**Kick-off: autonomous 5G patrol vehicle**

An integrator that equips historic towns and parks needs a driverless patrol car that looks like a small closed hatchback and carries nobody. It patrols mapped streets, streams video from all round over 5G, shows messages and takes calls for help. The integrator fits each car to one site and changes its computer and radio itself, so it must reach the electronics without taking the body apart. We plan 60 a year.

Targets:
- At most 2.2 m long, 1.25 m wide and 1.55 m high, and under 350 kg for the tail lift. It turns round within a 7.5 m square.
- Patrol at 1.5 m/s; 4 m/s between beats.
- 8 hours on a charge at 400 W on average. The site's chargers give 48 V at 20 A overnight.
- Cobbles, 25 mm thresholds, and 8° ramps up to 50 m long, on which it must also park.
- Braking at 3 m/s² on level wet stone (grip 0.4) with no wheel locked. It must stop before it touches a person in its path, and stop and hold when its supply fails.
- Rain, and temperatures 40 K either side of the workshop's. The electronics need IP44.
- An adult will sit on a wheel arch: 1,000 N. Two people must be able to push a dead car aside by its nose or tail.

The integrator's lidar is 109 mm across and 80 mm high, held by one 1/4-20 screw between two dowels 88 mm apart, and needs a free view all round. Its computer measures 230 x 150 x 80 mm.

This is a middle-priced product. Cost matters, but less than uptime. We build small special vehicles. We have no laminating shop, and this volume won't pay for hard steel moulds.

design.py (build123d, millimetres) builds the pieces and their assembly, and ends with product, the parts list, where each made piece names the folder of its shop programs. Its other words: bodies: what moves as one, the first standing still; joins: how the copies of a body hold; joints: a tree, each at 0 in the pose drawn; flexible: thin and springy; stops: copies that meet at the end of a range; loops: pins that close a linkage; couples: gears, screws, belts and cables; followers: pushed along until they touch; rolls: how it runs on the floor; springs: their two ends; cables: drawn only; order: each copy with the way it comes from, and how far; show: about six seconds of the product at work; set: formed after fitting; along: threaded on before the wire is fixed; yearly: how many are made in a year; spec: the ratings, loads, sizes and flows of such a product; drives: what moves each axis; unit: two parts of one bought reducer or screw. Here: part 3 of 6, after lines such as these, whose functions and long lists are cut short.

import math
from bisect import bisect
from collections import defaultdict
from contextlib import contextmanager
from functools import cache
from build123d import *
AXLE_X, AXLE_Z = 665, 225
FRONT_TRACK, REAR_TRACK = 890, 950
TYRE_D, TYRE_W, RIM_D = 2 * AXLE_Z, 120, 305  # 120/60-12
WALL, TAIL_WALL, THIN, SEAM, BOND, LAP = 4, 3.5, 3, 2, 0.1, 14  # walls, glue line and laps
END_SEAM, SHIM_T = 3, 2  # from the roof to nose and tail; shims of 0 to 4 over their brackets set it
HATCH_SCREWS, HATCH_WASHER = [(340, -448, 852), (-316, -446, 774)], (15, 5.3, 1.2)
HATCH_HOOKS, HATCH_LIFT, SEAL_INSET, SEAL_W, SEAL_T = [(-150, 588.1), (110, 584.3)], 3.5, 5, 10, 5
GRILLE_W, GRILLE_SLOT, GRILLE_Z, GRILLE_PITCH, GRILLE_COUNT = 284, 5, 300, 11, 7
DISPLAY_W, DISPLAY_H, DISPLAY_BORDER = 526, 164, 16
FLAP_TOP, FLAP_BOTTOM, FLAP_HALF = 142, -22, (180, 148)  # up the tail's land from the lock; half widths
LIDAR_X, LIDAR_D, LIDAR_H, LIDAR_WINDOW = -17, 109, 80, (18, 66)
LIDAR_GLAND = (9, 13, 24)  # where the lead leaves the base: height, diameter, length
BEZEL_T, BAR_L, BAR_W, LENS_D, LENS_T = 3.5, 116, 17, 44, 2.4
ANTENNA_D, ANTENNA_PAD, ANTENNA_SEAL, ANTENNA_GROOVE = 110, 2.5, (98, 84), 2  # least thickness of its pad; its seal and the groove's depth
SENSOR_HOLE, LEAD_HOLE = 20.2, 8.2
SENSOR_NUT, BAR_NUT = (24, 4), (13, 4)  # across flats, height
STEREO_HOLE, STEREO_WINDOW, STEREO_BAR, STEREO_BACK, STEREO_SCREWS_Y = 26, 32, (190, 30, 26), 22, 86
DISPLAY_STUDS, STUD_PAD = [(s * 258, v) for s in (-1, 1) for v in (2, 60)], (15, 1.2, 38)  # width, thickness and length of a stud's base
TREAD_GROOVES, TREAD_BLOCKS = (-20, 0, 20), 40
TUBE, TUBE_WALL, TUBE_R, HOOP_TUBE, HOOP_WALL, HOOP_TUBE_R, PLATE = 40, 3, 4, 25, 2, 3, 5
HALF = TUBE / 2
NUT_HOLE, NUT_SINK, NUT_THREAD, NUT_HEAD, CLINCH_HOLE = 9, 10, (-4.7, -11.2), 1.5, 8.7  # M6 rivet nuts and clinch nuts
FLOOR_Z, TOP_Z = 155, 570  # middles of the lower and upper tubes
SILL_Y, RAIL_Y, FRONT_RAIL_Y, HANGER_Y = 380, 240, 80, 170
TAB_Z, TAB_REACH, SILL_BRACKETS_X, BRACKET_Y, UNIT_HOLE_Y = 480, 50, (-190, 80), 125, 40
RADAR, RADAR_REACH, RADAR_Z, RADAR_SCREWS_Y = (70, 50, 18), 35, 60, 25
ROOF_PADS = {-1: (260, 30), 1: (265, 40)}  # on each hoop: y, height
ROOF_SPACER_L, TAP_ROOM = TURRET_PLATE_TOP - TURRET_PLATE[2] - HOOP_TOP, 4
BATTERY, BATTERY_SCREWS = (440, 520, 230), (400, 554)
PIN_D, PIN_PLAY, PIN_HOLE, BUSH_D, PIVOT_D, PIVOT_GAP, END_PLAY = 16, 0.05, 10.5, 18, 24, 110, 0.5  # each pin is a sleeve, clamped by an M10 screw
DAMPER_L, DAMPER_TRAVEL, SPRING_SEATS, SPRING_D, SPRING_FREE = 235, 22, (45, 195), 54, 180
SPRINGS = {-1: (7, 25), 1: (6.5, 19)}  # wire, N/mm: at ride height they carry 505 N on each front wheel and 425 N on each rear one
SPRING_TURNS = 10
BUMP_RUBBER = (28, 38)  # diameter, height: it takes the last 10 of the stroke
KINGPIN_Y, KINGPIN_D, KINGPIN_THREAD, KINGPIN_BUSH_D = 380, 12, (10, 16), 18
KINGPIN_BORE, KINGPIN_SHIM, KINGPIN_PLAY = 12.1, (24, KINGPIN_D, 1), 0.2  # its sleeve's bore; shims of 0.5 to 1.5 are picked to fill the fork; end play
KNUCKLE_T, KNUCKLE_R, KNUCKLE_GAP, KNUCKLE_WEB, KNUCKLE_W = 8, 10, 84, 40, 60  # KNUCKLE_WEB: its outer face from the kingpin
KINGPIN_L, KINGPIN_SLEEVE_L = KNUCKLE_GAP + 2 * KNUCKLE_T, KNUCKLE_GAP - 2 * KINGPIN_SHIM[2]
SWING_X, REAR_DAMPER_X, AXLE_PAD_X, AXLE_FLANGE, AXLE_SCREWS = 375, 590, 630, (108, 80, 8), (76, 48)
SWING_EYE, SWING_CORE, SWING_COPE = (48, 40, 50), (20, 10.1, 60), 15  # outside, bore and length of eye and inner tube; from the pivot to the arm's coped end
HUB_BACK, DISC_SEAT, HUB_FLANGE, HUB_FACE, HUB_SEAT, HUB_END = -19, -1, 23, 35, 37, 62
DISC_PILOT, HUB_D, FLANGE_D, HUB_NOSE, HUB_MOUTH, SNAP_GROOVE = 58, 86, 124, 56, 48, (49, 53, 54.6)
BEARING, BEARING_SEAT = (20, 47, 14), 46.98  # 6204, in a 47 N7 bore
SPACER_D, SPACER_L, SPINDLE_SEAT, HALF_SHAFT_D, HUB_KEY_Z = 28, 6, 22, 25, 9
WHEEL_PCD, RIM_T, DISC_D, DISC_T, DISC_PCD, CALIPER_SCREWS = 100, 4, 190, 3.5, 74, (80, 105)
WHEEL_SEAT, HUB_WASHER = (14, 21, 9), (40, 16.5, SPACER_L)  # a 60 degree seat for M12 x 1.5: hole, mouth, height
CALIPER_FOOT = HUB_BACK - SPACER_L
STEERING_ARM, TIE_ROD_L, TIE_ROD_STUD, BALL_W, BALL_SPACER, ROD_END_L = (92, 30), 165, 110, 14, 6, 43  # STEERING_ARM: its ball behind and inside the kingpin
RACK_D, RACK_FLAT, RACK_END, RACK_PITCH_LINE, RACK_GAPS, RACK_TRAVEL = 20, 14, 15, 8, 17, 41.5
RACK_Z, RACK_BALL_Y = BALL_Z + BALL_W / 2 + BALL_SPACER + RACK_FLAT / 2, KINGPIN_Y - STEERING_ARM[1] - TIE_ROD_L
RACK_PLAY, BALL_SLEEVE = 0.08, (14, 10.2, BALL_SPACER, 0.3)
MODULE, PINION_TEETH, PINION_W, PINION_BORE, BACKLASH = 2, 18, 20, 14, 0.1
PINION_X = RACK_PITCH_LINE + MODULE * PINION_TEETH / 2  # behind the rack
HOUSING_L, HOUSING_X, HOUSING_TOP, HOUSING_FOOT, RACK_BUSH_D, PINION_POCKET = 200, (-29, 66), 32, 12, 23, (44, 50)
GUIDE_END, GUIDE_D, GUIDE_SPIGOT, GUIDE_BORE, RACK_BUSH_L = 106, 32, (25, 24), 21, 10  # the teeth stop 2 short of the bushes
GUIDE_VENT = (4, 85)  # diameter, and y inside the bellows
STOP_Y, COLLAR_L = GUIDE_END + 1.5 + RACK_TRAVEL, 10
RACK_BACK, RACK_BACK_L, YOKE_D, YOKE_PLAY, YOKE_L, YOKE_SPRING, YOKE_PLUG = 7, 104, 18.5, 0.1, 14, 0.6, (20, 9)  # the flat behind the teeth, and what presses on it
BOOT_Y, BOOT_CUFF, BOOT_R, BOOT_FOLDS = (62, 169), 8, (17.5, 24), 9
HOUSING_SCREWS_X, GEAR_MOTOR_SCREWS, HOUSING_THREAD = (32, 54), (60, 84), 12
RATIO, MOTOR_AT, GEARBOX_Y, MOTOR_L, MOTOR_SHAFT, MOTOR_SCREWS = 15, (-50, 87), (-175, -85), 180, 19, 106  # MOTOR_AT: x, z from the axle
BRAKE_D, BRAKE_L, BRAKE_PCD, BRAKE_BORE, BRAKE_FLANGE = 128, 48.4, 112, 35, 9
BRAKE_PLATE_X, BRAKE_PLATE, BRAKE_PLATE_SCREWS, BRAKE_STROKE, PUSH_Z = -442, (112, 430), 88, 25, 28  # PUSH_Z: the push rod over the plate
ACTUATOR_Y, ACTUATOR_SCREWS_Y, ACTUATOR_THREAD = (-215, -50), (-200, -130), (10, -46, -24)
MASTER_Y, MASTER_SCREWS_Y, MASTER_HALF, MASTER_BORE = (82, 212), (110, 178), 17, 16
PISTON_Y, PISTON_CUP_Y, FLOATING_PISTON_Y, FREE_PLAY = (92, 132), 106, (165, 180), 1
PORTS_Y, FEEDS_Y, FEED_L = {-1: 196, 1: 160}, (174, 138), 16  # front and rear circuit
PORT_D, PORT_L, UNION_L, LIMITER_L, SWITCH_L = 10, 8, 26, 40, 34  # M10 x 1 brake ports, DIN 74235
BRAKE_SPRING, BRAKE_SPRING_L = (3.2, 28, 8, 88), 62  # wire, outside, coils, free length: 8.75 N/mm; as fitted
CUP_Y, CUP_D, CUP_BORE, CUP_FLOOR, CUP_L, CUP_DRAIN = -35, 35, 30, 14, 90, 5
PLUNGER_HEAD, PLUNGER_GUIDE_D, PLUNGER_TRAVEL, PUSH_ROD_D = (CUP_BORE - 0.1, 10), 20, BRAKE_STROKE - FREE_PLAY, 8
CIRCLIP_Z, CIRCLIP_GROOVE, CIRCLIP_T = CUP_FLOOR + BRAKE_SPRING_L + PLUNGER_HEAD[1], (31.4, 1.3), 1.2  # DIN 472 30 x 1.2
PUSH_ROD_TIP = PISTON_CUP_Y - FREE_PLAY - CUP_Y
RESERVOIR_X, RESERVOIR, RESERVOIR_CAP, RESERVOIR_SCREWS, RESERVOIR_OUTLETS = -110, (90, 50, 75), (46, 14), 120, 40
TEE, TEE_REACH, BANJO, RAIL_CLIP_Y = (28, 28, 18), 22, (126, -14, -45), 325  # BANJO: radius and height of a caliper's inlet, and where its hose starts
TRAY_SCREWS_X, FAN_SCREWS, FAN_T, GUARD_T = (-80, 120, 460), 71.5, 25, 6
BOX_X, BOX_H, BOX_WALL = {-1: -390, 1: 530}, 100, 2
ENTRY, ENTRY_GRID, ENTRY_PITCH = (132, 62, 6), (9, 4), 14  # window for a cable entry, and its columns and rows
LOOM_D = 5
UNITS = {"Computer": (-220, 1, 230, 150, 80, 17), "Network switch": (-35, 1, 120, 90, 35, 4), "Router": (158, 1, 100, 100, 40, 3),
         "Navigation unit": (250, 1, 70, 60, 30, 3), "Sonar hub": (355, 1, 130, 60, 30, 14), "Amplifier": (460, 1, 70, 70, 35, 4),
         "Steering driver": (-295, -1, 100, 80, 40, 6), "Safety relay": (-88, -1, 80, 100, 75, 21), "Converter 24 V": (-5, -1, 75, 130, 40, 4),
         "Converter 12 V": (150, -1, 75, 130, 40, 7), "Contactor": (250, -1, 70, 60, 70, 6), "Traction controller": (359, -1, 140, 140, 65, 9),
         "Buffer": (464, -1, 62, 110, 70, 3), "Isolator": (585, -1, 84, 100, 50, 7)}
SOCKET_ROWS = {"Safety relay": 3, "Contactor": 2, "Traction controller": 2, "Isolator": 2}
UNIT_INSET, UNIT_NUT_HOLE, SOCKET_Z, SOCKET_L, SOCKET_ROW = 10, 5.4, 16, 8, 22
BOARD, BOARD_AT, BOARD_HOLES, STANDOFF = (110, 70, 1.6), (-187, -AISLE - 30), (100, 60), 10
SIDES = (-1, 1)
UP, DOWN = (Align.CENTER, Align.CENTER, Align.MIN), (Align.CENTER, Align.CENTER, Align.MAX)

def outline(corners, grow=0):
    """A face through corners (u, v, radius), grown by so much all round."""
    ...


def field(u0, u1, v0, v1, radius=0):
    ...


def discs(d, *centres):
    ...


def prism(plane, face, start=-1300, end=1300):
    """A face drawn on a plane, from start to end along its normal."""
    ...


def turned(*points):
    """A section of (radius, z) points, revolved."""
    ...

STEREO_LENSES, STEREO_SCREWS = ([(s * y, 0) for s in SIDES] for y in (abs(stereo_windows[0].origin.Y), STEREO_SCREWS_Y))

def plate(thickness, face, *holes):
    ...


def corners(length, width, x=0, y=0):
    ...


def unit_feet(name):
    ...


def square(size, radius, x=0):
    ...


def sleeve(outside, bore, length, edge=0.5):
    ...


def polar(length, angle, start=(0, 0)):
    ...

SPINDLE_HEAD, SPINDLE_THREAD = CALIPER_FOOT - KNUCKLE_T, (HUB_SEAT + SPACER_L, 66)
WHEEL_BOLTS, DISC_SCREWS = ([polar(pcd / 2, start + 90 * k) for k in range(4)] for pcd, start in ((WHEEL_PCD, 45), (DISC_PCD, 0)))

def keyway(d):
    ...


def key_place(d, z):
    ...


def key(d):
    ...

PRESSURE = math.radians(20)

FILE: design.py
def make_rack():
    """It lies along z, with its teeth toward +x, a flat for the yoke behind them, and a drilled flat at each end."""
    pitch, slope = math.pi * MODULE, math.tan(PRESSURE)
    gap = [(RACK_PITCH_LINE + h, s * (pitch / 4 + BACKLASH / 2 + h * slope)) for s in SIDES for h in (-1.25 * MODULE, 1.25 * MODULE)[::s]]
    with BuildPart() as rack:
        Cylinder((RACK_D - RACK_PLAY) / 2, 2 * (RACK_BALL_Y + RACK_END))
        chamfer(rack.edges().filter_by(GeomType.CIRCLE), 1)
        with BuildSketch(Plane.XZ):
            with GridLocations(0, pitch, 1, RACK_GAPS):
                Polygon(*gap, align=None)
        extrude(amount=RACK_D, both=True, mode=Mode.SUBTRACT)
        with Locations(*[(0, a * (RACK_FLAT + RACK_D) / 2, b * RACK_BALL_Y) for a in SIDES for b in SIDES]):
            Box(RACK_D, RACK_D, 2 * RACK_END, mode=Mode.SUBTRACT)
        with Locations((-RACK_BACK - RACK_D / 2, 0, 0)):
            Box(RACK_D, RACK_D, RACK_BACK_L, mode=Mode.SUBTRACT)
        add(prism(Plane.XZ, discs(BALL_SLEEVE[1], (0, -RACK_BALL_Y), (0, RACK_BALL_Y))), mode=Mode.SUBTRACT)
    return rack.part


def make_pinion():
    r = MODULE * PINION_TEETH / 2
    base, root, tip = r * math.cos(PRESSURE), r - 1.25 * MODULE, r + MODULE
    involute = lambda radius: math.tan(math.acos(base / radius)) - math.acos(base / radius)
    half = lambda radius: math.degrees((math.pi * MODULE / 2 - BACKLASH) / (2 * r) + involute(r) - involute(radius))
    radii, step = [base + (tip - base) * (k / 5) ** 1.5 for k in range(6)], 360 / PINION_TEETH
    with BuildPart() as pinion:
        with BuildSketch():
            with BuildLine():
                for a in (k * step for k in range(PINION_TEETH)):
                    for s in SIDES:
                        Line(polar(root, a + s * half(base)), polar(base, a + s * half(base)))
                        Spline([polar(radius, a + s * half(radius)) for radius in radii])
                    CenterArc((0, 0), tip, a - half(tip), 2 * half(tip))
                    CenterArc((0, 0), root, a + half(base), step - 2 * half(base))
            make_face()
            Circle(PINION_BORE / 2, mode=Mode.SUBTRACT)
        extrude(amount=PINION_W / 2, both=True)
        add(keyway(PINION_BORE), mode=Mode.SUBTRACT)
    return pinion.part


HOUSING_BOTTOM, HOUSING_BOSS = FLOOR_Z + HALF - RACK_Z, 54
HOUSING_SCREWS = [(x, s * FRONT_RAIL_Y) for x in HOUSING_SCREWS_X for s in SIDES]


def housing_reliefs():
    """Over the feet."""
    return [field(-120, 120, s * HOUSING_BOSS, s * HOUSING_L) for s in SIDES]


def make_rack_housing():
    with BuildPart() as housing:
        add(prism(Plane.XY, field(*HOUSING_X, -HOUSING_L / 2, HOUSING_L / 2), HOUSING_BOTTOM, HOUSING_TOP))
        for relief in housing_reliefs():
            add(prism(Plane.XY, relief, HOUSING_BOTTOM + HOUSING_FOOT), mode=Mode.SUBTRACT)
        with Locations(Location((0, 0, 0), (90, 0, 0))):
            Hole(GUIDE_SPIGOT[0] / 2)
        chamfer(housing.edges().filter_by(GeomType.CIRCLE).filter_by(lambda e: e.is_closed), 1)
        for d, end in ((YOKE_D, 0), (YOKE_PLUG[0], HOUSING_X[0] + YOKE_PLUG[1] + 1)):
            add(prism(Plane.YZ, discs(d, (0, 0)), HOUSING_X[0], end), mode=Mode.SUBTRACT)
        with Locations((PINION_X, 0, HOUSING_TOP)):
            Hole(PINION_POCKET[0] / 2, PINION_POCKET[1])
            with GridLocations(*GEAR_MOTOR_SCREWS, 2, 2):
                Hole(6 / 2, HOUSING_THREAD)
                Hole(5 / 2, HOUSING_THREAD + TAP_ROOM)
        with Locations(*HOUSING_SCREWS):
            Hole(7 / 2)
    return housing.part


GUIDE_OUTSIDE = [(GUIDE_SPIGOT[0] / 2 - 0.5, HOUSING_BOSS - GUIDE_SPIGOT[1]), (GUIDE_SPIGOT[0] / 2 + 0.025, HOUSING_BOSS - GUIDE_SPIGOT[1] + 1),
                 (GUIDE_SPIGOT[0] / 2 + 0.025, HOUSING_BOSS), (GUIDE_D / 2, HOUSING_BOSS), (GUIDE_D / 2, GUIDE_END - 0.5), (GUIDE_D / 2 - 0.5, GUIDE_END)]
GUIDE_SEAT = [(RACK_BUSH_D / 2 + 0.5, GUIDE_END), (RACK_BUSH_D / 2, GUIDE_END - 0.5), (RACK_BUSH_D / 2, GUIDE_END - RACK_BUSH_L - 1), (GUIDE_BORE / 2, GUIDE_END - RACK_BUSH_L - 2)]


def make_rack_guide():
    """Pressed into the housing; it carries a bush beyond the reach of the teeth, and the boot. A cross hole leads the boot's air past the bush to the other boot."""
    with BuildPart() as guide:
        add(turned(*GUIDE_OUTSIDE, *GUIDE_SEAT, (GUIDE_BORE / 2, GUIDE_OUTSIDE[0][1])))
        with Locations(Location((0, 0, GUIDE_VENT[1]), (0, 90, 0))):
            Hole(GUIDE_VENT[0] / 2)
    return guide.part


def make_yoke():
    """Its face backs the rack against the pinion and keeps it from rolling."""
    with BuildPart() as yoke:
        Cylinder((YOKE_D - YOKE_PLAY) / 2, YOKE_L, align=UP)
        chamfer(yoke.edges().filter_by(GeomType.CIRCLE), 0.5)
    return yoke.part


def make_yoke_spring():
    """As fitted it presses with 210 N, and lies flat after 0.15 more."""
    return turned((4.6, 0), (9, YOKE_SPRING - 0.45), (9, YOKE_SPRING), (4.6, 0.45))


def make_yoke_plug():
    d, length = YOKE_PLUG
    return bored(rounds((d, 0, length)), hexagon(10, 4, length))


def make_rack_boot():
    """Bellows, with the band of an ear clamp round each cuff."""
    (y0, y1), small = BOOT_Y, (RACK_D - RACK_PLAY) / 2
    pitch = (y1 - y0 - 2 * BOOT_CUFF - 2) / BOOT_FOLDS
    folds = [(BOOT_R[k % 2], y0 + BOOT_CUFF + 1 + k * pitch / 2) for k in range(2 * BOOT_FOLDS + 1)]
    inside = [(GUIDE_D / 2, y0), (GUIDE_D / 2, y0 + BOOT_CUFF), *folds, (small, y1 - BOOT_CUFF - 1), (small, y1)]
    outside = [(GUIDE_D / 2 + 3, y0), *[(r + 1.5, y) for r, y in folds], (BOOT_R[0], y1 - BOOT_CUFF + 0.5), (small + 3, y1 - BOOT_CUFF + 0.5), (small + 3, y1)]
    return turned(*inside, *outside[::-1])


def make_ball_spacer():
    return sleeve(*BALL_SLEEVE)


# ---------------------------------------------------------------- standard parts

def hexagon(across, z0, z1):
    with BuildPart() as part:
        with BuildSketch(Plane.XY.offset(z0)):
            RegularPolygon(across / 2, 6, major_radius=False)
        extrude(amount=z1 - z0)
    return part.part


def rounds(*steps):
    """Cylinders on one axis: (diameter, z from, z to)."""
    with BuildPart() as part:
        for d, z0, z1 in steps:
            with Locations((0, 0, z0)):
                Cylinder(d / 2, z1 - z0, align=UP)
    return part.part


def bored(body, *holes):
    with BuildPart() as part:
        add(body)
        for hole in holes:
            add(hole, mode=Mode.SUBTRACT)
    return part.part


HEADS = {"ISO4762": {6: (10, 6, 5), 8: (13, 8, 6), 10: (16, 10, 8)},  # diameter, height, key
         "ISO7380": {3: (5.7, 1.65, 2), 4: (7.6, 2.2, 2.5), 5: (9.5, 2.75, 3), 6: (10.5, 3.3, 4), 8: (14, 4.4, 5)}}
NUTS = {4: (7, 3.2, 5), 10: (16, 8.4, 11.4), 16: (24, 14.8, 19.6)}  # ISO 10511: across flats, hexagon, height
WASHERS = {6: (12, 6.4, 1.6), 10: (20, 10.5, 2)}  # ISO 7089: outside, bore, thickness


def cap_screw(d, length):
    head, height, across = HEADS["ISO4762"][d]
    return bored(rounds((d, -length, 0), (head, 0, height)), hexagon(across, 0.45 * height, height))


def button_screw(d, length):
    head, height, across = HEADS["ISO7380"][d]
    with BuildPart() as screw:
        add(rounds((d, -length, 0), (head, 0, height)))
        fillet(screw.edges().sort_by(Axis.Z)[-1], 0.85 * height)
        add(hexagon(across, 0.4 * height, height), mode=Mode.SUBTRACT)
    return screw.part


def shoulder_screw(d, length, thread, thread_l):
    """ISO 7379, with its head on z = 0."""
    return bored(rounds((thread, -length - thread_l, -length), (d - 0.03, -length, 0), (1.5 * d, 0, d / 2 + 2)), hexagon(d / 2, 3, d))


def lock_nut(d):
    across, flats, height = NUTS[d]
    return bored([hexagon(across, 0, flats), rounds((across - 1, flats, height))], rounds((d, 0, height)))


def bush(bore, outside, length, flange):
    """Flanged composite bush; the flange seats on z = 0."""
    wall = (outside - bore) / 2
    return bored(rounds((outside, wall - length, 0), (flange, 0, wall)), rounds((bore, -length, wall)))


def make_board_screw():
    return button_screw(3, 6)


def make_unit_screw():
    return button_screw(4, 10)


def make_hatch_screw():
    return button_screw(5, 20)


def make_fan_screw():
    return button_screw(4, 40)


def make_hub_screw():
    return button_screw(6, 12)


def make_sheet_screw():
    return button_screw(6, 16)


def make_plate_screw():
    return cap_screw(6, 16)


def make_housing_screw():
    return cap_screw(6, 25)


def make_brake_screw():
    return cap_screw(6, 70)


def make_pillar_screw():
    return button_screw(8, 25)


def make_flange_screw():
    return cap_screw(8, 20)


def make_roof_screw():
    return cap_screw(8, 60)


def make_axle_screw():
    return cap_screw(10, 25)


def make_knuckle_bolt():
    return cap_screw(10, 50)


def make_rack_bolt():
    return cap_screw(10, 55)


def wheel_cone(d):
    """A 60 degree cone, from the mouth of the seat on z = 0 down to that diameter."""
    return [(d / 2, (d - WHEEL_SEAT[1]) / 2 / math.tan(math.radians(30))), (WHEEL_SEAT[1] / 2, 0)]


def make_wheel_bolt():
    return bored([turned((0, -23), (6, -23), *wheel_cone(12), (WHEEL_SEAT[1] / 2, 2), (0, 2)), hexagon(17, 2, 14)])


def make_bracket_screw():
    return cap_screw(6, 20)


def make_shim():
    return plate(SHIM_T, square(28, 3), outline([(-3.5, -3.5, 3), (20, -3.5, 0), (20, 3.5, 0), (-3.5, 3.5, 3)]))


def tapping_screw(length):
    return turned((0, -length), (2.1, 3 - length), (2.1, 0), (4, 0), (4, 2), (2.6, 3.5), (0, 3.5))


def make_cap_screw():
    return tapping_screw(22)


def make_stereo_screw():
    return tapping_screw(13)


def make_lidar_screw():
    return bored(rounds((6.35, -12.7, 0), (9.5, 0, 6.35)), hexagon(4.8, 3, 7))


def make_pivot_screw():
    return cap_screw(10, 140)


def make_eye_screw():
    return cap_screw(10, 65)


def make_kingpin():
    """With a shim under its head the shoulder ends inside the lower flange, and the nut bears on the fork."""
    return shoulder_screw(KINGPIN_D, KINGPIN_L, *KINGPIN_THREAD)


def make_kingpin_shim():
    return sleeve(*KINGPIN_SHIM, 0)


def make_kingpin_washer():
    return sleeve(*WASHERS[10], 0)


def make_swing_screw():
    return cap_screw(10, 90)


def make_pivot_nut():
    return lock_nut(10)


def make_kingpin_nut():
    return lock_nut(KINGPIN_THREAD[0])


def make_fan_nut():
    return lock_nut(4)


def make_hub_nut():
    return lock_nut(16)


def make_jam_nut():
    return plain_nut(10, 16, 5)


def make_left_hand_jam_nut():
    return make_jam_nut()

def make_hub_washer():
    """It bridges the hub's bore and keyway under the nut."""
    return sleeve(*HUB_WASHER)


def make_large_washer():
    return sleeve(18, 6.4, 1.6, 0)


def make_hatch_washer():
    return sleeve(*HATCH_WASHER, 0)


def make_float_washer():
    return sleeve(*WASHERS[6], 0)


def make_pillar_washer():
    return sleeve(24, 8.4, 2, 0)


def make_grommet():
    return bored(rounds((LEAD_HOLE + 0.2, -8, 0), (12, 0, 2)), rounds((5, -8, 2)))


def rivet_nut(*head):
    """As set in a wall of 3: its neck is folded to a collar behind the wall."""
    (start, end), r = NUT_THREAD, NUT_HOLE / 2
    return turned(*head, (r, -THIN), (6, -THIN), (6, -4.4), (r, start), (r, end), (3, end), (3, start), (3.6, start))


def make_rivet_nut():
    return rivet_nut((3.6, 0), (NUT_SINK / 2, 0), (NUT_HOLE / 2, (NUT_HOLE - NUT_SINK) / 2))


def make_lid_nut():
    """Its head is the stop that sets the squeeze of the lid's gasket."""
    return rivet_nut((3.6, NUT_HEAD), (6.5, NUT_HEAD), (6.5, 0), (NUT_HOLE / 2, 0))


def make_clinch_nut():
    return bored(rounds((CLINCH_HOLE, -0.9, 0), (11, 0, 4)), rounds((6, -0.9, 4)))


def make_unit_nut():
    return bored(rounds((UNIT_NUT_HOLE, -0.9, 0), (7.9, 0, 2)), rounds((4, -0.9, 2)))


P_CLIP_D = 8  # diameter of the cable, pipe or hose that it holds
P_CLIP_W = 15  # width of the steel band
P_CLIP_T = 1  # thickness of the band
P_CLIP_LINER = 1.8  # thickness of the rubber under the band
P_CLIP_BEND = 1.5  # inner radius of the upper leg's bend
P_CLIP_HOLE = 6.4  # screw hole
P_CLIP_HX = 14.0  # from the bundle's axis to the screw
P_CLIP_END = 21.5  # from the bundle's axis to the legs' end
P_CLIP_RUN = 5.0  # straight rubber on the lower leg
P_CLIP_ARC = 280  # how far the rubber goes round the loop
P_CLIP_WIDE = 17.4  # width over the rubber


def make_hose_clip():
    r, b = P_CLIP_D / 2 + P_CLIP_LINER + P_CLIP_T / 2, P_CLIP_BEND + P_CLIP_T / 2  # to the middle of the band: the loop, the upper leg's bend
    zl, zu = r + P_CLIP_T / 2, 1.5 * P_CLIP_T + 0.2
    fall = math.asin((zl - zu - b) / (r + b))
    xb = (r + b) * math.cos(fall)
    deg = math.degrees(fall)
    with BuildPart() as band:
        with BuildLine(Plane.XZ) as path:
            Line((P_CLIP_END, P_CLIP_T / 2), (0, P_CLIP_T / 2))
            CenterArc((0, zl), r, -90, -270 - deg)
            CenterArc((xb, zu + b), b, 180 - deg, 90 + deg)
            Line((xb, zu), (P_CLIP_END, zu))
        with BuildSketch(Plane(origin=(P_CLIP_END, 0, P_CLIP_T / 2), x_dir=(0, 1, 0), z_dir=(-1, 0, 0))):
            Rectangle(P_CLIP_W, P_CLIP_T)
        sweep(path=path.line)
        with Locations((P_CLIP_HX, 0)):
            Cylinder(P_CLIP_HOLE / 2, 10, mode=Mode.SUBTRACT)
        fillet(band.edges().filter_by(Axis.Z).group_by(Axis.X)[-1], 0.4 * P_CLIP_W)  # the legs' rounded ends
    return band.part


def make_clip_lining():
    r = P_CLIP_D / 2 + P_CLIP_LINER  # the band's inside
    zl = r + P_CLIP_T
    with BuildPart() as liner:
        with BuildSketch(Plane.YZ) as channel:  # a channel that grips the band's edges
            with Locations((0, (P_CLIP_T + P_CLIP_LINER - 0.8) / 2)):
                Rectangle(P_CLIP_WIDE, P_CLIP_T + P_CLIP_LINER + 0.8)
            with Locations((0, P_CLIP_T / 2)):
                Rectangle(P_CLIP_W + 0.1, P_CLIP_T + 0.1, mode=Mode.SUBTRACT)
            with Locations((0, -0.5)):
                Rectangle(P_CLIP_W - 4, 1.2, mode=Mode.SUBTRACT)
        extrude(amount=P_CLIP_RUN)
        revolve(channel.sketch, axis=Axis((0, 0, zl), (0, 1, 0)), revolution_arc=P_CLIP_ARC)
        split(bisect_by=Plane.XY)  # the screw presses the lips flat on the face below
    return liner.part


def make_cable_tie():
    """Closed round a hoop and the loom, which lies on its -y side."""
    half = HOOP_TUBE / 2
    band = field(-half - 1.2, half + 1.2, -half - LOOM_D - 1.2, half + 1.2, 3) + field(half + 1, half + 6, -3, 3, 1)
    return plate(4.8, band, field(-half, half, -half - LOOM_D, half, 1.8))


def cable_entry(end):
    """A split rubber block with a hole for each cable; its lip snaps in behind the box's wall."""
    width, height, corner = ENTRY
    with BuildPart() as entry:
        for grow, z0, z1 in ((6, 0, 10), (0, -BOX_WALL, 0), (0.8, -BOX_WALL - 3, -BOX_WALL)):
            with BuildSketch(Plane.XY.offset(z0)):
                RectangleRounded(width + 2 * grow, height + 2 * grow, corner + grow)
            extrude(amount=z1 - z0)
        chamfer(entry.faces().sort_by(Axis.Z)[0].edges(), 1.5)
        for y, z, d in entry_holes[end]:
            with Locations((end * y, z)):
                Hole(d / 2)
    return entry.part


def make_front_cable_grommet():
    return cable_entry(-1)


def make_rear_cable_grommet():
    return cable_entry(1)


def make_front_roof_pad():
    return rounds((HOOP_TUBE, 0, ROOF_PADS[-1][1]))


def make_rear_roof_pad():
    return rounds((HOOP_TUBE, 0, ROOF_PADS[1][1]))


def make_standoff():
    return bored(hexagon(5.5, 0, STANDOFF), rounds((3, 0, STANDOFF)))


def make_well_nut():
    return bored(rounds((10.3, -13, 0.3), (13, 0.3, HATCH_LIFT)), rounds((5, -13, HATCH_LIFT)))


def make_pivot_bush():
    return bush(PIN_D, BUSH_D, 12, 24)


def make_swing_bush():
    """The rubber, with its thin outer shell. It twists as the axle swings, and gives where the two pivots are out of line or one wheel is lifted."""
    return sleeve(SWING_EYE[1] + 0.05, SWING_CORE[0], SWING_EYE[2], 1)


def make_swing_bush_core():
    return sleeve(*SWING_CORE)


def make_kingpin_bush():
    return bush(PIN_D, KINGPIN_BUSH_D, 17, 24)


def make_rack_bush():
    return bush(RACK_D, RACK_BUSH_D, RACK_BUSH_L + 1.5, 30)


def make_hub_key():
    return key(HALF_SHAFT_D)


def make_motor_key():
    return key(MOTOR_SHAFT)


def make_pinion_key():
    return key(PINION_BORE)


def make_inner_ring():
    return sleeve(28.6, BEARING[0], BEARING[2], 0)


def make_outer_ring():
    return sleeve(BEARING[1], 29.2, BEARING[2], 0.3)


def make_stop_collar():
    # The screw across its slit is left out
    return bored(sleeve(GUIDE_D, RACK_D - RACK_PLAY, COLLAR_L), prism(Plane.XY, field(0, 30, -0.8, 0.8)))


def make_tie_rod():
    """A turnbuckle, left-handed at its inner end: a turn of its hexagon moves the toe link by 3."""
    return bored([rounds((10, -TIE_ROD_STUD, 0)), hexagon(13, -TIE_ROD_STUD / 2 - 15, -TIE_ROD_STUD / 2 + 15)])


def make_rod_end():
    """Its ball's bore runs along z, and its shank along x."""
    with BuildPart() as end:
        Cylinder(28 / 2, 10.5)
        with Locations(Plane.YZ):
            add([rounds((15, 11, ROD_END_L)), hexagon(17, ROD_END_L - 6.5, ROD_END_L)])
            add(rounds((10, ROD_END_L - 20, ROD_END_L)), mode=Mode.SUBTRACT)
        Sphere(19.1 / 2, mode=Mode.SUBTRACT)
    return end.part


def make_rod_end_ball():
    with BuildPart() as ball:
        Sphere(19.05 / 2)
        Box(20, 20, BALL_W, mode=Mode.INTERSECT)
        Hole(10 / 2)
    return ball.part


def make_left_hand_rod_end():
    return make_rod_end()


def make_left_hand_rod_end_ball():
    return make_rod_end_ball()


# ---------------------------------------------------------------- bought running gear

BEAD_R, BEAD_HALF, RIM_EDGE = RIM_D / 2, 44, RIM_D / 2 + 13


def make_tyre():
    r, half = TYRE_D / 2, TYRE_W / 2
    with BuildPart() as tyre:
        with BuildSketch(Plane.XZ):
            with BuildLine():
                Polyline((RIM_EDGE, -BEAD_HALF), (BEAD_R, -BEAD_HALF), (BEAD_R, BEAD_HALF), (RIM_EDGE, BEAD_HALF))
                for s in SIDES:
                    ThreePointArc((RIM_EDGE, s * BEAD_HALF), (r - 36, s * half), (r - 8, s * 44))
                    TangentArc((r, s * 14), (r - 8, s * 44), tangent=(0, s))
                Line((r, -14), (r, 14))
            make_face()
            add(outline([(BEAD_R - 1, -30, 0), (r - 14, -56, 26), (r - 14, 56, 26), (BEAD_R - 1, 30, 0)]), mode=Mode.SUBTRACT)
            with Locations(*[(r, z) for z in TREAD_GROOVES]):
                Rectangle(10, 5, mode=Mode.SUBTRACT)
        revolve(axis=Axis.Z)
        with PolarLocations(r, TREAD_BLOCKS), Locations(*[Location((-1, 0, s * 44), (0, -s * 22, 0)) for s in SIDES]):
            Box(20, 5, 28, mode=Mode.SUBTRACT)
    return tyre.part


def make_rim():
    """12 x 3.5 steel wheel, 4 x 100."""
    bed = [(RIM_EDGE, BEAD_HALF), (BEAD_R, BEAD_HALF), (BEAD_R, 26), (BEAD_R - 14, 16)]
    back = [(BEAD_R - 16.5, 17), (BEAD_R - 2.5, 27), (BEAD_R - 2.5, BEAD_HALF + 2.5), (RIM_EDGE, BEAD_HALF + 2.5)]
    with BuildPart() as rim:
        add(turned(*back, *bed, *[(r, -z) for r, z in (back + bed)[::-1]]))
        add(rounds((RIM_D - 3, HUB_FACE, HUB_FACE + RIM_T)))
        with Locations((BEAD_R - 12, 0)):  # valve
            add(rounds((9, 20, 56)))
        with Locations(*[(x, y, HUB_FACE + WHEEL_SEAT[2]) for x, y in WHEEL_BOLTS]):  # raised cone seats
            Cone(18, 13, WHEEL_SEAT[2] - RIM_T, align=DOWN)
            add(turned((0, -WHEEL_SEAT[2]), *wheel_cone(12), (0, 0)), mode=Mode.SUBTRACT)
        for d, centres in ((HUB_NOSE + 0.2, [(0, 0)]), (WHEEL_SEAT[0], WHEEL_BOLTS), (44, [polar(104, 30 + 60 * k) for k in range(6)])):
            add(prism(Plane.XY, discs(d, *centres)), mode=Mode.SUBTRACT)
    return rim.part


def make_caliper():
    """It straddles the disc at +x. With a bleed nipple at each end, one is on top on either side of the vehicle."""
    r, z, end = BANJO
    with BuildPart() as caliper:
        add(prism(Plane.XY, field(68, 118, -36, 36, 14), CALIPER_FOOT, 16))
        add(prism(Plane.YZ, discs(16, (0, z)), 110, r + 6) + prism(Plane.XY, discs(10, (r, 0)), end, z))
        with Locations(Location((96, 0, z), (90, 0, 0))):
            add([hexagon(8, -42, 42), rounds((6, -50, 50))])
        add(rounds((DISC_D + 4, DISC_SEAT - DISC_T - 0.4, DISC_SEAT + 0.4)), mode=Mode.SUBTRACT)
        add(prism(Plane.XY, discs(8, *[(r, 0) for r in CALIPER_SCREWS]), CALIPER_FOOT, CALIPER_FOOT + 15), mode=Mode.SUBTRACT)
    return caliper.part


def damper_eye(z):
    with BuildPart() as eye:
        with Locations(Location((0, 0, z), (0, 90, 0))):
            Cylinder(26 / 2, 20)
            Cylinder(22 / 2, TUBE - END_PLAY)
    return eye.part


PISTON = (140, 148)


def make_front_damper_body():
    top = SPRING_SEATS[1]
    return bored([damper_eye(DAMPER_L), rounds((32, 95, top + 18), (SPRING_D + 2, top, top + 4), (16, top, DAMPER_L - 9))],
                 rounds((12.1, 90, PISTON[0]), (26.1, PISTON[0] - DAMPER_TRAVEL, PISTON[1] + DAMPER_TRAVEL)), prism(Plane.YZ, discs(PIN_D, (0, DAMPER_L))))


def make_front_damper_rod():
    bottom = SPRING_SEATS[0]
    return bored([damper_eye(0), rounds((12, 9, PISTON[0]), (SPRING_D + 2, bottom - 4, bottom), (26, *PISTON))], prism(Plane.YZ, discs(PIN_D, (0, 0))))


def make_rear_damper_body():
    return make_front_damper_body()


def make_rear_damper_rod():
    return make_front_damper_rod()


def make_bump_rubber():
    return sleeve(BUMP_RUBBER[0], 12, BUMP_RUBBER[1], 2)


def coil(wire):
    """At its fitted length, with its ends ground flat."""
    length = SPRING_SEATS[1] - SPRING_SEATS[0]
    with BuildPart() as spring:
        with BuildLine():
            path = Helix((length - 2) / SPRING_TURNS, length - 2, (SPRING_D - wire) / 2, (0, 0, 1))
        with BuildSketch(Plane(path @ 0, z_dir=path % 0)):
            Circle(wire / 2)
        sweep(is_frenet=True)
        Box(2 * SPRING_D, 2 * SPRING_D, length, align=UP, mode=Mode.INTERSECT)
    return spring.part


def make_front_spring():
    return coil(SPRINGS[-1][0])


def make_rear_spring():
    return coil(SPRINGS[1][0])


ACROSS = Plane((0, 0, 0), (0, 0, 1), (0, 1, 0))  # sketches of (z, x), drawn along y
AXLE_END, GEARBOX_MIDDLE = REAR_TRACK / 2 + CALIPER_FOOT, sum(GEARBOX_Y) / 2
MOTOR_ZX = MOTOR_AT[::-1]
MOTOR_TURN = math.degrees(math.atan2(*MOTOR_AT))  # a flat of its flange faces the axle
MOTOR_BOLTS = [polar(MOTOR_SCREWS / math.sqrt(2), MOTOR_TURN + 45 + 90 * k, MOTOR_ZX) for k in range(4)]


def make_axle_housing():
    """Gear case, axle tubes, mounting pads and caliper ears."""
    pad, (width, height, _) = AXLE_PAD_X - AXLE_X, AXLE_FLANGE
    with BuildPart() as housing:
        with BuildSketch(ACROSS.offset(GEARBOX_Y[0])):
            SlotCenterPoint([v / 2 for v in MOTOR_ZX], MOTOR_ZX, 172)
        extrude(amount=GEARBOX_Y[1] - GEARBOX_Y[0])
        fillet(housing.faces().sort_by(Axis.Y)[0].edges(), 20)
        add(prism(ACROSS, discs(50, (0, 0)), -AXLE_END, AXLE_END))
        for s in SIDES:
            add(prism(Plane.YZ, field(s * RAIL_Y - width / 2, s * RAIL_Y + width / 2, -height / 2, height / 2, 12), pad, pad + 24))
            add(prism(Plane.YZ, discs(10, *corners(*AXLE_SCREWS, s * RAIL_Y)), pad, pad + 21), mode=Mode.SUBTRACT)
            add(prism(ACROSS, field(-30, 30, -CALIPER_SCREWS[1] - 15, 30, 20), s * (AXLE_END - KNUCKLE_T), s * AXLE_END))
            add(prism(ACROSS, discs(9, *[(0, -r) for r in CALIPER_SCREWS]), s * (AXLE_END - KNUCKLE_T), s * AXLE_END), mode=Mode.SUBTRACT)
        add(prism(ACROSS, discs(32.1, (0, 0))), mode=Mode.SUBTRACT)
        for d, centre, half in ((86.1, (0, 0), 28.1), (134, (0, 0), 12), (74, MOTOR_ZX, 10.1)):
            add(prism(ACROSS, discs(d, centre), GEARBOX_MIDDLE - half, GEARBOX_MIDDLE + half), mode=Mode.SUBTRACT)
        add(prism(ACROSS, discs(35.1, MOTOR_ZX), GEARBOX_MIDDLE, GEARBOX_Y[1]) + prism(ACROSS, discs(80, MOTOR_ZX), GEARBOX_Y[1] - 4, GEARBOX_Y[1]), mode=Mode.SUBTRACT)
        add(prism(ACROSS, discs(8, *MOTOR_BOLTS), GEARBOX_Y[1] - 16, GEARBOX_Y[1]), mode=Mode.SUBTRACT)
    return housing.part


def half_shaft(side):
    """From the differential's side gear to the hub's nut."""
    inner = side * GEARBOX_MIDDLE - REAR_TRACK / 2
    shaft = rounds((70, inner + 0.1, inner + 20), (32, inner + 20, HUB_BACK), (HALF_SHAFT_D - 0.02, HUB_BACK, HUB_SEAT - 1), (16, HUB_SEAT - 1, SPINDLE_THREAD[1]))
    return bored(shaft, key_place(HALF_SHAFT_D, HUB_KEY_Z) * key(HALF_SHAFT_D))


def make_left_half_shaft():
    return half_shaft(-1)


def make_right_half_shaft():
    return half_shaft(1)


def make_differential():
    """The final wheel on the cage round the two side gears."""
    return bored(rounds((86, -28, 28), (130, -10, 10)), rounds((70.1, -20.1, 20.1), (32.1, -28, 28)))


def make_axle_input():
    middle = GEARBOX_MIDDLE - GEARBOX_Y[1]
    return bored(rounds((70, middle - 10, middle + 10), (35, middle, -5)), rounds((MOTOR_SHAFT, -34, 0)), keyway(MOTOR_SHAFT)[0] & rounds((35, -34, 0)))


BRAKE_SEAT = MOTOR_L + BRAKE_FLANGE
MOTOR_KEYS_Z = (-19, BRAKE_SEAT + 11)
BRAKE_BOLTS = [polar(BRAKE_PCD / 2, 120 * k) for k in range(3)]


def make_motor_case():
    with BuildPart() as case:
        add(prism(Plane.XY, field(-64, 64, -64, 64, 11), 0, 8))
        add(rounds((79.95, -3, 0), (116, 8, MOTOR_L), (BRAKE_D, MOTOR_L - 20, MOTOR_L)))
        with Locations((0, 0, 24)), PolarLocations(60, 24, 7.5):
            Box(8, 4, MOTOR_L - 44, align=UP)
        add(rounds((MOTOR_SHAFT + 0.1, -3, MOTOR_L), (71, 29.9, MOTOR_L - 29.9)), mode=Mode.SUBTRACT)
        add(prism(Plane.XY, discs(9, *corners(MOTOR_SCREWS, MOTOR_SCREWS))) + prism(Plane.XY, discs(6, *BRAKE_BOLTS), MOTOR_L - 15), mode=Mode.SUBTRACT)
    return case.part


def make_motor_rotor():
    return bored(rounds((MOTOR_SHAFT - 0.02, -32, BRAKE_SEAT + 24), (70, 30, MOTOR_L - 30)), *[key_place(MOTOR_SHAFT, z) * key(MOTOR_SHAFT) for z in MOTOR_KEYS_Z])


def make_brake_body():
    """Coil body, armature plate and spacer sleeves of the parking brake, and the lever that frees it for towing."""
    lever = prism(ACROSS, discs(8, (30, 0)), BRAKE_D / 2 - 4, 115) + prism(ACROSS, discs(18, (30, 0)), 115, 134)
    return bored([rounds((BRAKE_D, 9.2, BRAKE_L)), *lever, *prism(Plane.XY, discs(10, *BRAKE_BOLTS), 0, 10)], rounds((BRAKE_BORE, 0, BRAKE_L)), prism(Plane.XY, discs(6.4, *BRAKE_BOLTS)))


def make_brake_flange():
    """The ground steel face that the rotor's inner lining runs on."""
    return plate(BRAKE_FLANGE, discs(BRAKE_D, (0, 0)), discs(BRAKE_BORE, (0, 0)), discs(6.4, *BRAKE_BOLTS))


def make_brake_seal():
    """Stretched over flange and body, it shuts the slot round the linings."""
    return sleeve(BRAKE_D + 4, BRAKE_D - 0.4, 24)


def make_brake_cap():
    return rounds((BRAKE_BORE + 0.3, -6, 0), (BRAKE_BORE + 7, 0, 2))


def make_brake_rotor():
    return bored(rounds((100, 0.1, 9.1), (34, 0.1, 20)), rounds((MOTOR_SHAFT, 0, 20)), keyway(MOTOR_SHAFT))


def make_gear_motor_case():
    """Worm gear with its motor, the holding brake on the motor's tail and, on top, the angle sensor."""
    with BuildPart() as case:
        add(prism(Plane.XY, field(-38, 38, -50, 50, 8), 0, 8) + prism(Plane.XY, field(-38, 44, -34, 34, 10), 8, 84))
        add(rounds((PINION_POCKET[0] - 0.1, -3, 0), (40, 84, 106)))
        add(prism(Plane.YZ, discs(70, (0, 66)), 44, 140) + prism(Plane.YZ, discs(74, (0, 66)), 140, 164))
        add(rounds((20.1, -3, 30), (50.2, 29.9, 50.1)), mode=Mode.SUBTRACT)
        add(prism(Plane.XY, discs(6.6, *corners(*GEAR_MOTOR_SCREWS)), 0, 8), mode=Mode.SUBTRACT)
    return case.part


def make_gear_motor_shaft():
    """Its origin is the pinion's middle."""
    shaft = rounds((PINION_BORE - 0.02, 0.5 - PINION_W / 2, PINION_W / 2), (20, PINION_W / 2, HOUSING_TOP + 30), (50, HOUSING_TOP + 30, HOUSING_TOP + 50))
    return bored(shaft, key_place(PINION_BORE, 0) * key(PINION_BORE), rounds((6, -PINION_W / 2, 4)))


# ---------------------------------------------------------------- service brake

def on_push_line(*steps):
    """Cylinders along the push rod: (diameter, y from, y to)."""
    return [solid for d, y0, y1 in steps for solid in prism(ACROSS, discs(d, (PUSH_Z, 0)), y0, y1)]


ACTUATOR_NUT = (ACTUATOR_Y[1] - 70, ACTUATOR_Y[1] - 50)


def make_actuator_case():
    with BuildPart() as case:
        add(prism(ACROSS, field(0, 2 * PUSH_Z + 8, -30, 30, 8), *ACTUATOR_Y))
        add(on_push_line((12.1, ACTUATOR_NUT[1], 0), (24.1, ACTUATOR_NUT[0], ACTUATOR_NUT[1] + BRAKE_STROKE)), mode=Mode.SUBTRACT)
        add(prism(Plane.XY, discs(8, *[(0, y) for y in ACTUATOR_SCREWS_Y]), 0, 18), mode=Mode.SUBTRACT)
    return case.part


def make_actuator_rod():
    return bored(on_push_line((24, *ACTUATOR_NUT), (12, ACTUATOR_NUT[1], ACTUATOR_THREAD[1]), ACTUATOR_THREAD))


def make_spring_cup():
    """It cages the spring that limits the braking force. A bar through its drain holes turns it on the actuator's rod to set the free play."""
    with BuildPart() as cup:
        Cylinder(CUP_D / 2, CUP_L, align=UP)
        with Locations((0, 0, CUP_L)):
            Hole(CUP_BORE / 2, CUP_L - CUP_FLOOR)
        ends = cup.edges().filter_by(GeomType.CIRCLE).group_by(Axis.Z)
        chamfer(ends[0] + ends[-1], 0.5)
        Hole(ACTUATOR_THREAD[0] / 2)
        with Locations((0, 0, CIRCLIP_Z)):
            Cylinder(CIRCLIP_GROOVE[0] / 2, CIRCLIP_GROOVE[1], align=UP, mode=Mode.SUBTRACT)
        with Locations(Location((0, 0, CUP_FLOOR + 2 * CUP_DRAIN), (0, 90, 0))):
            Hole(CUP_DRAIN / 2)
    return cup.part


PLUNGER_TAIL = [(PLUNGER_GUIDE_D / 2 - 1, CUP_FLOOR + PLUNGER_TRAVEL), (PLUNGER_GUIDE_D / 2, CUP_FLOOR + PLUNGER_TRAVEL + 1),
                (PLUNGER_GUIDE_D / 2, CUP_FLOOR + BRAKE_SPRING_L), (PLUNGER_HEAD[0] / 2 - 0.5, CUP_FLOOR + BRAKE_SPRING_L), (PLUNGER_HEAD[0] / 2, CUP_FLOOR + BRAKE_SPRING_L + 0.5)]
PLUNGER_NOSE = [(PUSH_ROD_D / 2 - 2, PUSH_ROD_TIP), (PUSH_ROD_D / 2, PUSH_ROD_TIP - 1), (PUSH_ROD_D / 2, PUSH_ROD_TIP - 16), (PUSH_ROD_D / 2 + 1.5, PUSH_ROD_TIP - 24),
                (PUSH_ROD_D / 2 + 1.5, CIRCLIP_Z)]


def make_push_rod():
    """The spring holds its head against the circlip. Its tip only pushes on the piston, with 1.5 of room all round."""
    return turned((0, PLUNGER_TAIL[0][1]), *PLUNGER_TAIL, (PLUNGER_HEAD[0] / 2, CIRCLIP_Z), *PLUNGER_NOSE[::-1], (0, PUSH_ROD_TIP))


def make_brake_spring():
    wire, outside, *_ = BRAKE_SPRING
    return sleeve(outside, outside - 2 * wire, BRAKE_SPRING_L, 0)


def make_cup_circlip():
    r = CIRCLIP_GROOVE[0] / 2
    with BuildPart() as ring:
        with BuildSketch():
            Circle(r)
            with Locations((0.6, 0)):
                Circle(r - 2.4, mode=Mode.SUBTRACT)
            with Locations(*[polar(r - 2.8, s * 24) for s in SIDES]):
                Circle(2.4)
                Circle(1, mode=Mode.SUBTRACT)
            add(field(0, r, -4, 4), mode=Mode.SUBTRACT)
        extrude(amount=CIRCLIP_T)
    return ring.part


def master_port(end, way):
    return Location(Plane(Vector(0, PORTS_Y[end], PUSH_Z) + Vector(way) * MASTER_HALF, z_dir=way))


FRONT_OUTLETS, REAR_OUTLET = [master_port(-1, way) for way in ((0, 0, 1), (-1, 0, 0))], master_port(1, (1, 0, 0))
SWITCH_PORTS = [master_port(end, (-end, 0, 0)) for end in SIDES]
MASTER_PORTS = [*FRONT_OUTLETS, REAR_OUTLET, *SWITCH_PORTS]
TEE_PORTS = [Location(Plane((x * TEE[0] / 2 - TEE_REACH, y * TEE[1] / 2, TEE[2] / 2), z_dir=(x, y, 0))) for x, y in ((0, -1), (0, 1), (-1, 0))]


def ports(mouths, depth):
    """Tapped ports, each with its passage to that depth."""
    return [mouth * rounds((PORT_D, -PORT_L, 0), (3, -depth, 0)) for mouth in mouths]


def make_master_cylinder():
    with BuildPart() as cylinder:
        add(prism(ACROSS, field(0, PUSH_Z + MASTER_HALF, -MASTER_HALF, MASTER_HALF, 5), *MASTER_Y))
        with Locations(*[(0, y, PUSH_Z + MASTER_HALF) for y in FEEDS_Y]):
            Cylinder(4, FEED_L, align=UP)
        add(on_push_line((13, MASTER_Y[0], PISTON_Y[0]), (MASTER_BORE, PISTON_Y[0], FLOATING_PISTON_Y[0]), (MASTER_BORE, FLOATING_PISTON_Y[1], MASTER_Y[1] - 6)), mode=Mode.SUBTRACT)
        add(prism(Plane.XY, discs(8, *[(0, y) for y in MASTER_SCREWS_Y]), 0, 18) + ports(MASTER_PORTS, 12), mode=Mode.SUBTRACT)
    return cylinder.part


def make_master_piston():
    return bored(on_push_line((MASTER_BORE - 0.1, *PISTON_Y)), on_push_line((PUSH_ROD_D + 3, 0, PISTON_CUP_Y)))


def fitting(across, flats, d, length):
    """It screws into a brake port on z = 0."""
    return [rounds((PORT_D, -PORT_L, 0), (d, 0, length)), hexagon(across, 0, flats)]


def make_hose_union():
    return bored(fitting(14, 7, 11, UNION_L), rounds((3, -PORT_L, UNION_L)))


def make_pressure_switch():
    return bored(fitting(19, 10, 18, SWITCH_L), rounds((3, -PORT_L, 4)))


def make_pressure_limiter():
    return bored(fitting(19, 28, 17, LIMITER_L), ports([Pos(0, 0, LIMITER_L)], LIMITER_L + PORT_L))


def make_brake_tee():
    length, width, height = TEE
    block = prism(Plane.XY, field(-TEE_REACH - length / 2, length / 2 - TEE_REACH, -width / 2, width / 2, 3), 0, height)
    return bored([*block, plate(PLATE, field(-TEE_REACH, 9, -9, 9, 6), discs(6.6, (0, 0)))], *ports(TEE_PORTS, length / 2 + 2))


def make_reservoir():
    """A wall parts the fluid of the two circuits; the level switch is in the cap."""
    (length, width, height), (cap, cap_h), half = RESERVOIR, RESERVOIR_CAP, RESERVOIR_SCREWS / 2
    with BuildPart() as tank:
        add(plate(height, field(-length / 2, length / 2, -width / 2, width / 2, 10)))
        add(plate(THIN, field(-half - 12, half + 12, -14, 14, 8), discs(7, (-half, 0), (half, 0))))
        add(rounds((cap, height, height + cap_h)))
        with GridLocations(RESERVOIR_OUTLETS, 0, 2, 1):
            Cylinder(4, FEED_L, align=DOWN)
            add([rounds((5, -FEED_L, THIN)), *prism(Plane.XY, field(-19, 19, 2 - width / 2, width / 2 - 2, 8), THIN, height - 2)], mode=Mode.SUBTRACT)
    return tank.part


# ---------------------------------------------------------------- bought electrics

def make_battery():
    length, width, height = BATTERY
    with BuildPart() as battery:
        Box(length, width, height, align=UP)
        fillet(battery.edges().filter_by(Axis.Z), 8)
        Box(length, BATTERY_SCREWS[1] + 26, 4, align=UP)
        with GridLocations(*BATTERY_SCREWS, 2, 2):
            Hole(8 / 2)
        with Locations((length / 2, 0, height - 40)), GridLocations(0, 50, 1, 3):  # plus, minus and CAN sockets
            Cylinder(12, 2 * SOCKET_L, rotation=(0, 90, 0))
    return battery.part


def socket_at(name, number):
    _, _, length, depth, _, count = UNITS[name]
    rows = SOCKET_ROWS.get(name, 1)
    columns = math.ceil(count / rows)
    return (number // rows - (columns - 1) / 2) * (length - 4) / columns, -depth / 2, SOCKET_Z + number % rows * SOCKET_ROW


def unit_case(name, fins=0):
    """A case with keyed sockets toward -y, and feet in its ends that are screwed down from above."""
    _, _, length, depth, height, count = UNITS[name]
    with BuildPart() as case:
        Box(length, depth, height, align=UP)
        chamfer(case.edges().filter_by(Axis.Z), 2)
        if fins:
            with Locations((0, 0, height)), GridLocations(length / (fins + 1), 0, fins, 1):
                Box(0.6 * length / (fins + 1), depth, 20, mode=Mode.SUBTRACT)
        with Locations(*[socket_at(name, k) for k in range(count)]):
            Box(min(socket_at(name, SOCKET_ROWS.get(name, 1))[0] - socket_at(name, 0)[0] - 2, 16), 2 * SOCKET_L, 14)
        with Locations(*[(math.copysign(length / 2, x), y, THIN) for x, y in unit_feet(name)]):
            Box(2 * UNIT_INSET + 14, 14, height, align=UP, mode=Mode.SUBTRACT)
        add(prism(Plane.XY, discs(4.5, *unit_feet(name))), mode=Mode.SUBTRACT)
    return case.part


def make_computer():
    return unit_case("Computer", 18)


def make_network_switch():
    return unit_case("Network switch")


def make_router():
    return unit_case("Router")


def make_navigation_unit():
    return unit_case("Navigation unit")


def make_sonar_hub():
    return unit_case("Sonar hub")


def make_amplifier():
    return unit_case("Amplifier", 6)


def make_steering_driver():
    return unit_case("Steering driver", 8)


def make_safety_relay():
    return unit_case("Safety relay")


def make_converter_24_v():
    return unit_case("Converter 24 V", 7)


def make_converter_12_v():
    return unit_case("Converter 12 V", 7)


def make_contactor():
    return unit_case("Contactor")


def make_buffer():
    return unit_case("Buffer")


def make_traction_controller():
    return unit_case("Traction controller", 11)


def make_isolator():
    with BuildPart() as isolator:
        add(unit_case("Isolator"))
        with Locations((0, 15, UNITS["Isolator"][4])):
            Cylinder(22, 8, align=UP)
            Box(12, 50, 24, align=UP)
    return isolator.part


def make_fan():
    """It blows along z, past the struts that carry its motor."""
    with BuildPart() as fan:
        extrude(field(-40, 40, -40, 40, 4), amount=FAN_T)
        Hole(76 / 2)
        with Locations((0, 0, FAN_T)):
            Cylinder(16, FAN_T - 1, align=DOWN)
            with PolarLocations(27, 4, 45):
                Box(24, 4, 3, align=DOWN)
        with Locations((0, 0, 11)), PolarLocations(25, 7):
            Box(22, 1.5, 22, rotation=(40, 0, 0))
        with GridLocations(FAN_SCREWS, FAN_SCREWS, 2, 2):
            Hole(4.5 / 2)
    return fan.part


def make_fan_guard():
    # The filter mat behind its bars is left out
    slots = [field(-half, half, y - 2.5, y + 2.5, 2) for y in range(-28, 29, 7) for half in [round(math.sqrt(37 ** 2 - y ** 2))]]
    return plate(GUARD_T, square(80, 4), *slots, discs(4.5, *corners(FAN_SCREWS, FAN_SCREWS)))


def make_speaker():
    """A horn on its foot, facing -x."""
    height = GRILLE_Z - FLOOR_Z - HALF
    with BuildPart() as speaker:
        add(prism(Plane.XY, field(-15, 24, -55, 55), 0, 3) + prism(Plane.XY, field(20, 24, -25, 25), 0, height - 55))
        with Locations(Location((18, 0, height), (0, 90, 0))):
            add(turned((0, 10), (14, 14), (20, 40), (56, 0), (60, 0), (60, 10), (36, 50), (36, 74), (0, 74)))
        with GridLocations(0, 2 * UNIT_HOLE_Y, 1, 2):
            Hole(7 / 2, 4)
    return speaker.part


def make_charge_socket():
    return bored(rounds((28, -30, 0), (44, 0, 4), (36, 4, 22)), rounds((28, 8, 22)))


def make_socket_nut():
    return bored(hexagon(36, 0, 6), rounds((28, 0, 6)))


def sensor(flange, height, depth, lens=0):
    """A flanged body with an M20 x 1 shank for a back nut, and a flat face or a domed lens."""
    with BuildPart() as part:
        add(rounds((20, -depth, 0), (flange, 0, height)))
        fillet(part.edges().sort_by(Axis.Z)[-1], 0.6 * height)
        if lens:
            with BuildSketch(Plane.XZ):
                with BuildLine():
                    Polyline((lens / 2, height), (0, height), (0, height + lens / 8))
                    TangentArc((0, height + lens / 8), (lens / 2, height), tangent=(1, 0))
                make_face()
            revolve(axis=Axis.Z)
        else:
            add(turned((7.5, height - 0.6), (8.3, height - 0.6), (8.3, height), (7.5, height)), mode=Mode.SUBTRACT)
    return part.part


def make_sonar():
    return sensor(24, 2, 20)


def make_dark_sonar():
    return make_sonar()


def make_camera():
    return sensor(44, 2, 36, 30)


def make_visor_camera():
    return sensor(24, 2, 36, 16)


def make_stereo_camera():
    """Both lenses stand in one aluminium bar, which has an ear at each end."""
    length, height, depth = STEREO_BAR
    with BuildPart() as camera:
        Box(length, height, THIN, align=DOWN)
        Box(length - 36, height, depth, align=DOWN)
        with Locations(*STEREO_LENSES):
            Cylinder(16 / 2, 13, align=UP)
        with Locations(*STEREO_SCREWS):
            Hole(5 / 2)
    return camera.part


def make_radar():
    """It looks level through the plastic of nose or tail."""
    width, height, depth = RADAR
    return bored(plate(depth, field(-width / 2, width / 2, -height / 2, height / 2, 6)), prism(Plane.XY, discs(4, *[(s * RADAR_SCREWS_Y, 0) for s in SIDES]), 0, 10))


def plain_nut(d, across, height):
    return bored(hexagon(across, 0, height), rounds((d, 0, height)))


def make_sensor_nut():
    return plain_nut(20, *SENSOR_NUT)


def make_bar_nut():
    return plain_nut(8, *BAR_NUT)


def make_display_nut():
    return plain_nut(4, 7, 3.2)


def make_display_stud():
    width, thickness, length = STUD_PAD
    with BuildPart() as stud:
        add(plate(thickness, field(-width / 2, width / 2, -length / 2, length / 2, 3)))
        Cylinder(2, thickness + 10, align=UP)
    return stud.part


def make_head_lamp():
    return sensor(36, 2, 30, 32)


def make_tail_lamp():
    return sensor(36, 2, 30, 30)


def make_antenna():
    with BuildPart() as antenna:
        add(rounds((20, -24, 0), (ANTENNA_D, 0, 8)))
        fillet(antenna.edges().sort_by(Axis.Z)[-1], 5)
        add(sleeve(ANTENNA_SEAL[0] + 1, ANTENNA_SEAL[1] - 1, ANTENNA_GROOVE, 0), mode=Mode.SUBTRACT)
    return antenna.part

def make_light_bar():
    with BuildPart() as bar:
        with BuildSketch():
            SlotOverall(BAR_L, BAR_W)
        extrude(amount=3)
        with Locations((0, 0, 3)), GridLocations(18, 0, 6, 1):
            Cone(6.5, 4.5, 1.5, align=UP)
        add(rounds((8, -16, 0)))
    return bar.part


def make_display():
    """Its face stands in the roof's opening, and its flange hangs on four studs behind it."""
    with BuildPart() as display:
        Box(DISPLAY_W - 2 * DISPLAY_BORDER - 4, DISPLAY_H - 2 * DISPLAY_BORDER - 8, 30, align=DOWN)
        with BuildSketch(Plane.XY.offset(-WALL - BOND / 2 - STUD_PAD[1])):
            add(field(-DISPLAY_W / 2 - 2, DISPLAY_W / 2 + 2, -20, DISPLAY_H / 2))
            add(discs(5, *DISPLAY_STUDS), mode=Mode.SUBTRACT)
        extrude(amount=THIN, dir=(0, 0, -1))
    return display.part


def make_lidar_case():
    """Base and top, with a 1/4-20 thread and two dowel holes below."""
    (z0, z1), r = LIDAR_WINDOW, LIDAR_D / 2
    return bored(turned((0, 0), (r, 0), (r, z0), (10, z0), (10, z1), (r, z1), (r, LIDAR_H - 3), (r - 3, LIDAR_H), (0, LIDAR_H)),
                 rounds((6.35, 0, 9)), prism(Plane.XY, discs(4, (0, -44), (0, 44)), 0, 6))


def make_lidar_window():
    return bored(rounds((LIDAR_D - 2, *LIDAR_WINDOW)), rounds((LIDAR_D - 6, *LIDAR_WINDOW)))


def make_lidar_gland():
    _, d, length = LIDAR_GLAND
    return turned((0, 0), (d / 2, 0), (d / 2, length / 3), (d / 2 - 1.5, length / 3), (LOOM_D / 2 + 1, length), (0, length))


def make_lidar_head():
    """It turns behind the fixed window."""
    z0, z1 = LIDAR_WINDOW
    return bored(rounds((LIDAR_D - 10, z0 + 0.2, z1 - 0.2)), rounds((20.1, z0, z1)), prism(Plane.YZ, discs(22, (-13, (z0 + z1) / 2), (13, (z0 + z1) / 2)), -60, -40))


def make_stop_button():
    with BuildPart() as button:
        add(rounds((22, -44, 0), (29.5, 0, 5), (18, 5, 10), (30, 10, 20)))
        fillet(button.edges().sort_by(Axis.Z)[-1], 7)
    return button.part


def make_button_nut():
    return sleeve(29, 22, 6, 0)


def make_microphone():
    return rounds((20, -14, 0))


def make_lock_barrel():
    with BuildPart() as barrel:
        Cylinder(19 / 2, 16, align=DOWN)
        Box(16, 19, 32, mode=Mode.INTERSECT)
        Cylinder(23 / 2, 2.5, align=UP)
        chamfer(barrel.edges().sort_by(Axis.Z)[-1], 1)
        Hole(13.1 / 2)
    return barrel.part


def make_lock_plug():
    return bored([rounds((13, -16.2, 2.5), (15, -17, -16.2)), *prism(Plane.XY, field(-8, 8, -35, 8, 4), -19, -17), hexagon(8, -22.5, -19)],
                 prism(Plane.XY, field(-1.15, 1.15, -3.9, 3.9), -14))


def make_lock_nut():
    return bored(hexagon(22, -WALL - 3, -WALL), rounds((19, -16, 0)))


HINGE_Y = FLAP_HALF[0] - 10


def make_hinge_base():
    """Half of a concealed friction pivot."""
    return bored([*prism(Plane.XY, field(-16, 16, -5.8, 5.8, 2), 14, 44), rounds((10, 0.1, 14), (6, -16, 1))])


def make_hinge_leaf():
    return bored(prism(Plane.XY, field(-30, 6, -5.9, 5.9, 2), -24, 0), rounds((6, -17, 0)))


# ---------------------------------------------------------------- where each copy goes, in the order of assembly

X, Y, Z = Vector(1, 0, 0), Vector(0, 1, 0), Vector(0, 0, 1)
HAND, END = {-1: "left", 1: "right"}, {-1: "front", 1: "rear"}
HERE = Location()
places, bodies = defaultdict(list), defaultdict(list, frame=[])
order, joins, joints, loops, springs = [], [], [], [], []
benches = [order]


def at(point, z=Z, x=None, y=None):
    return Location(Plane(point, x_dir=x if y is None else y.cross(z), z_dir=z))
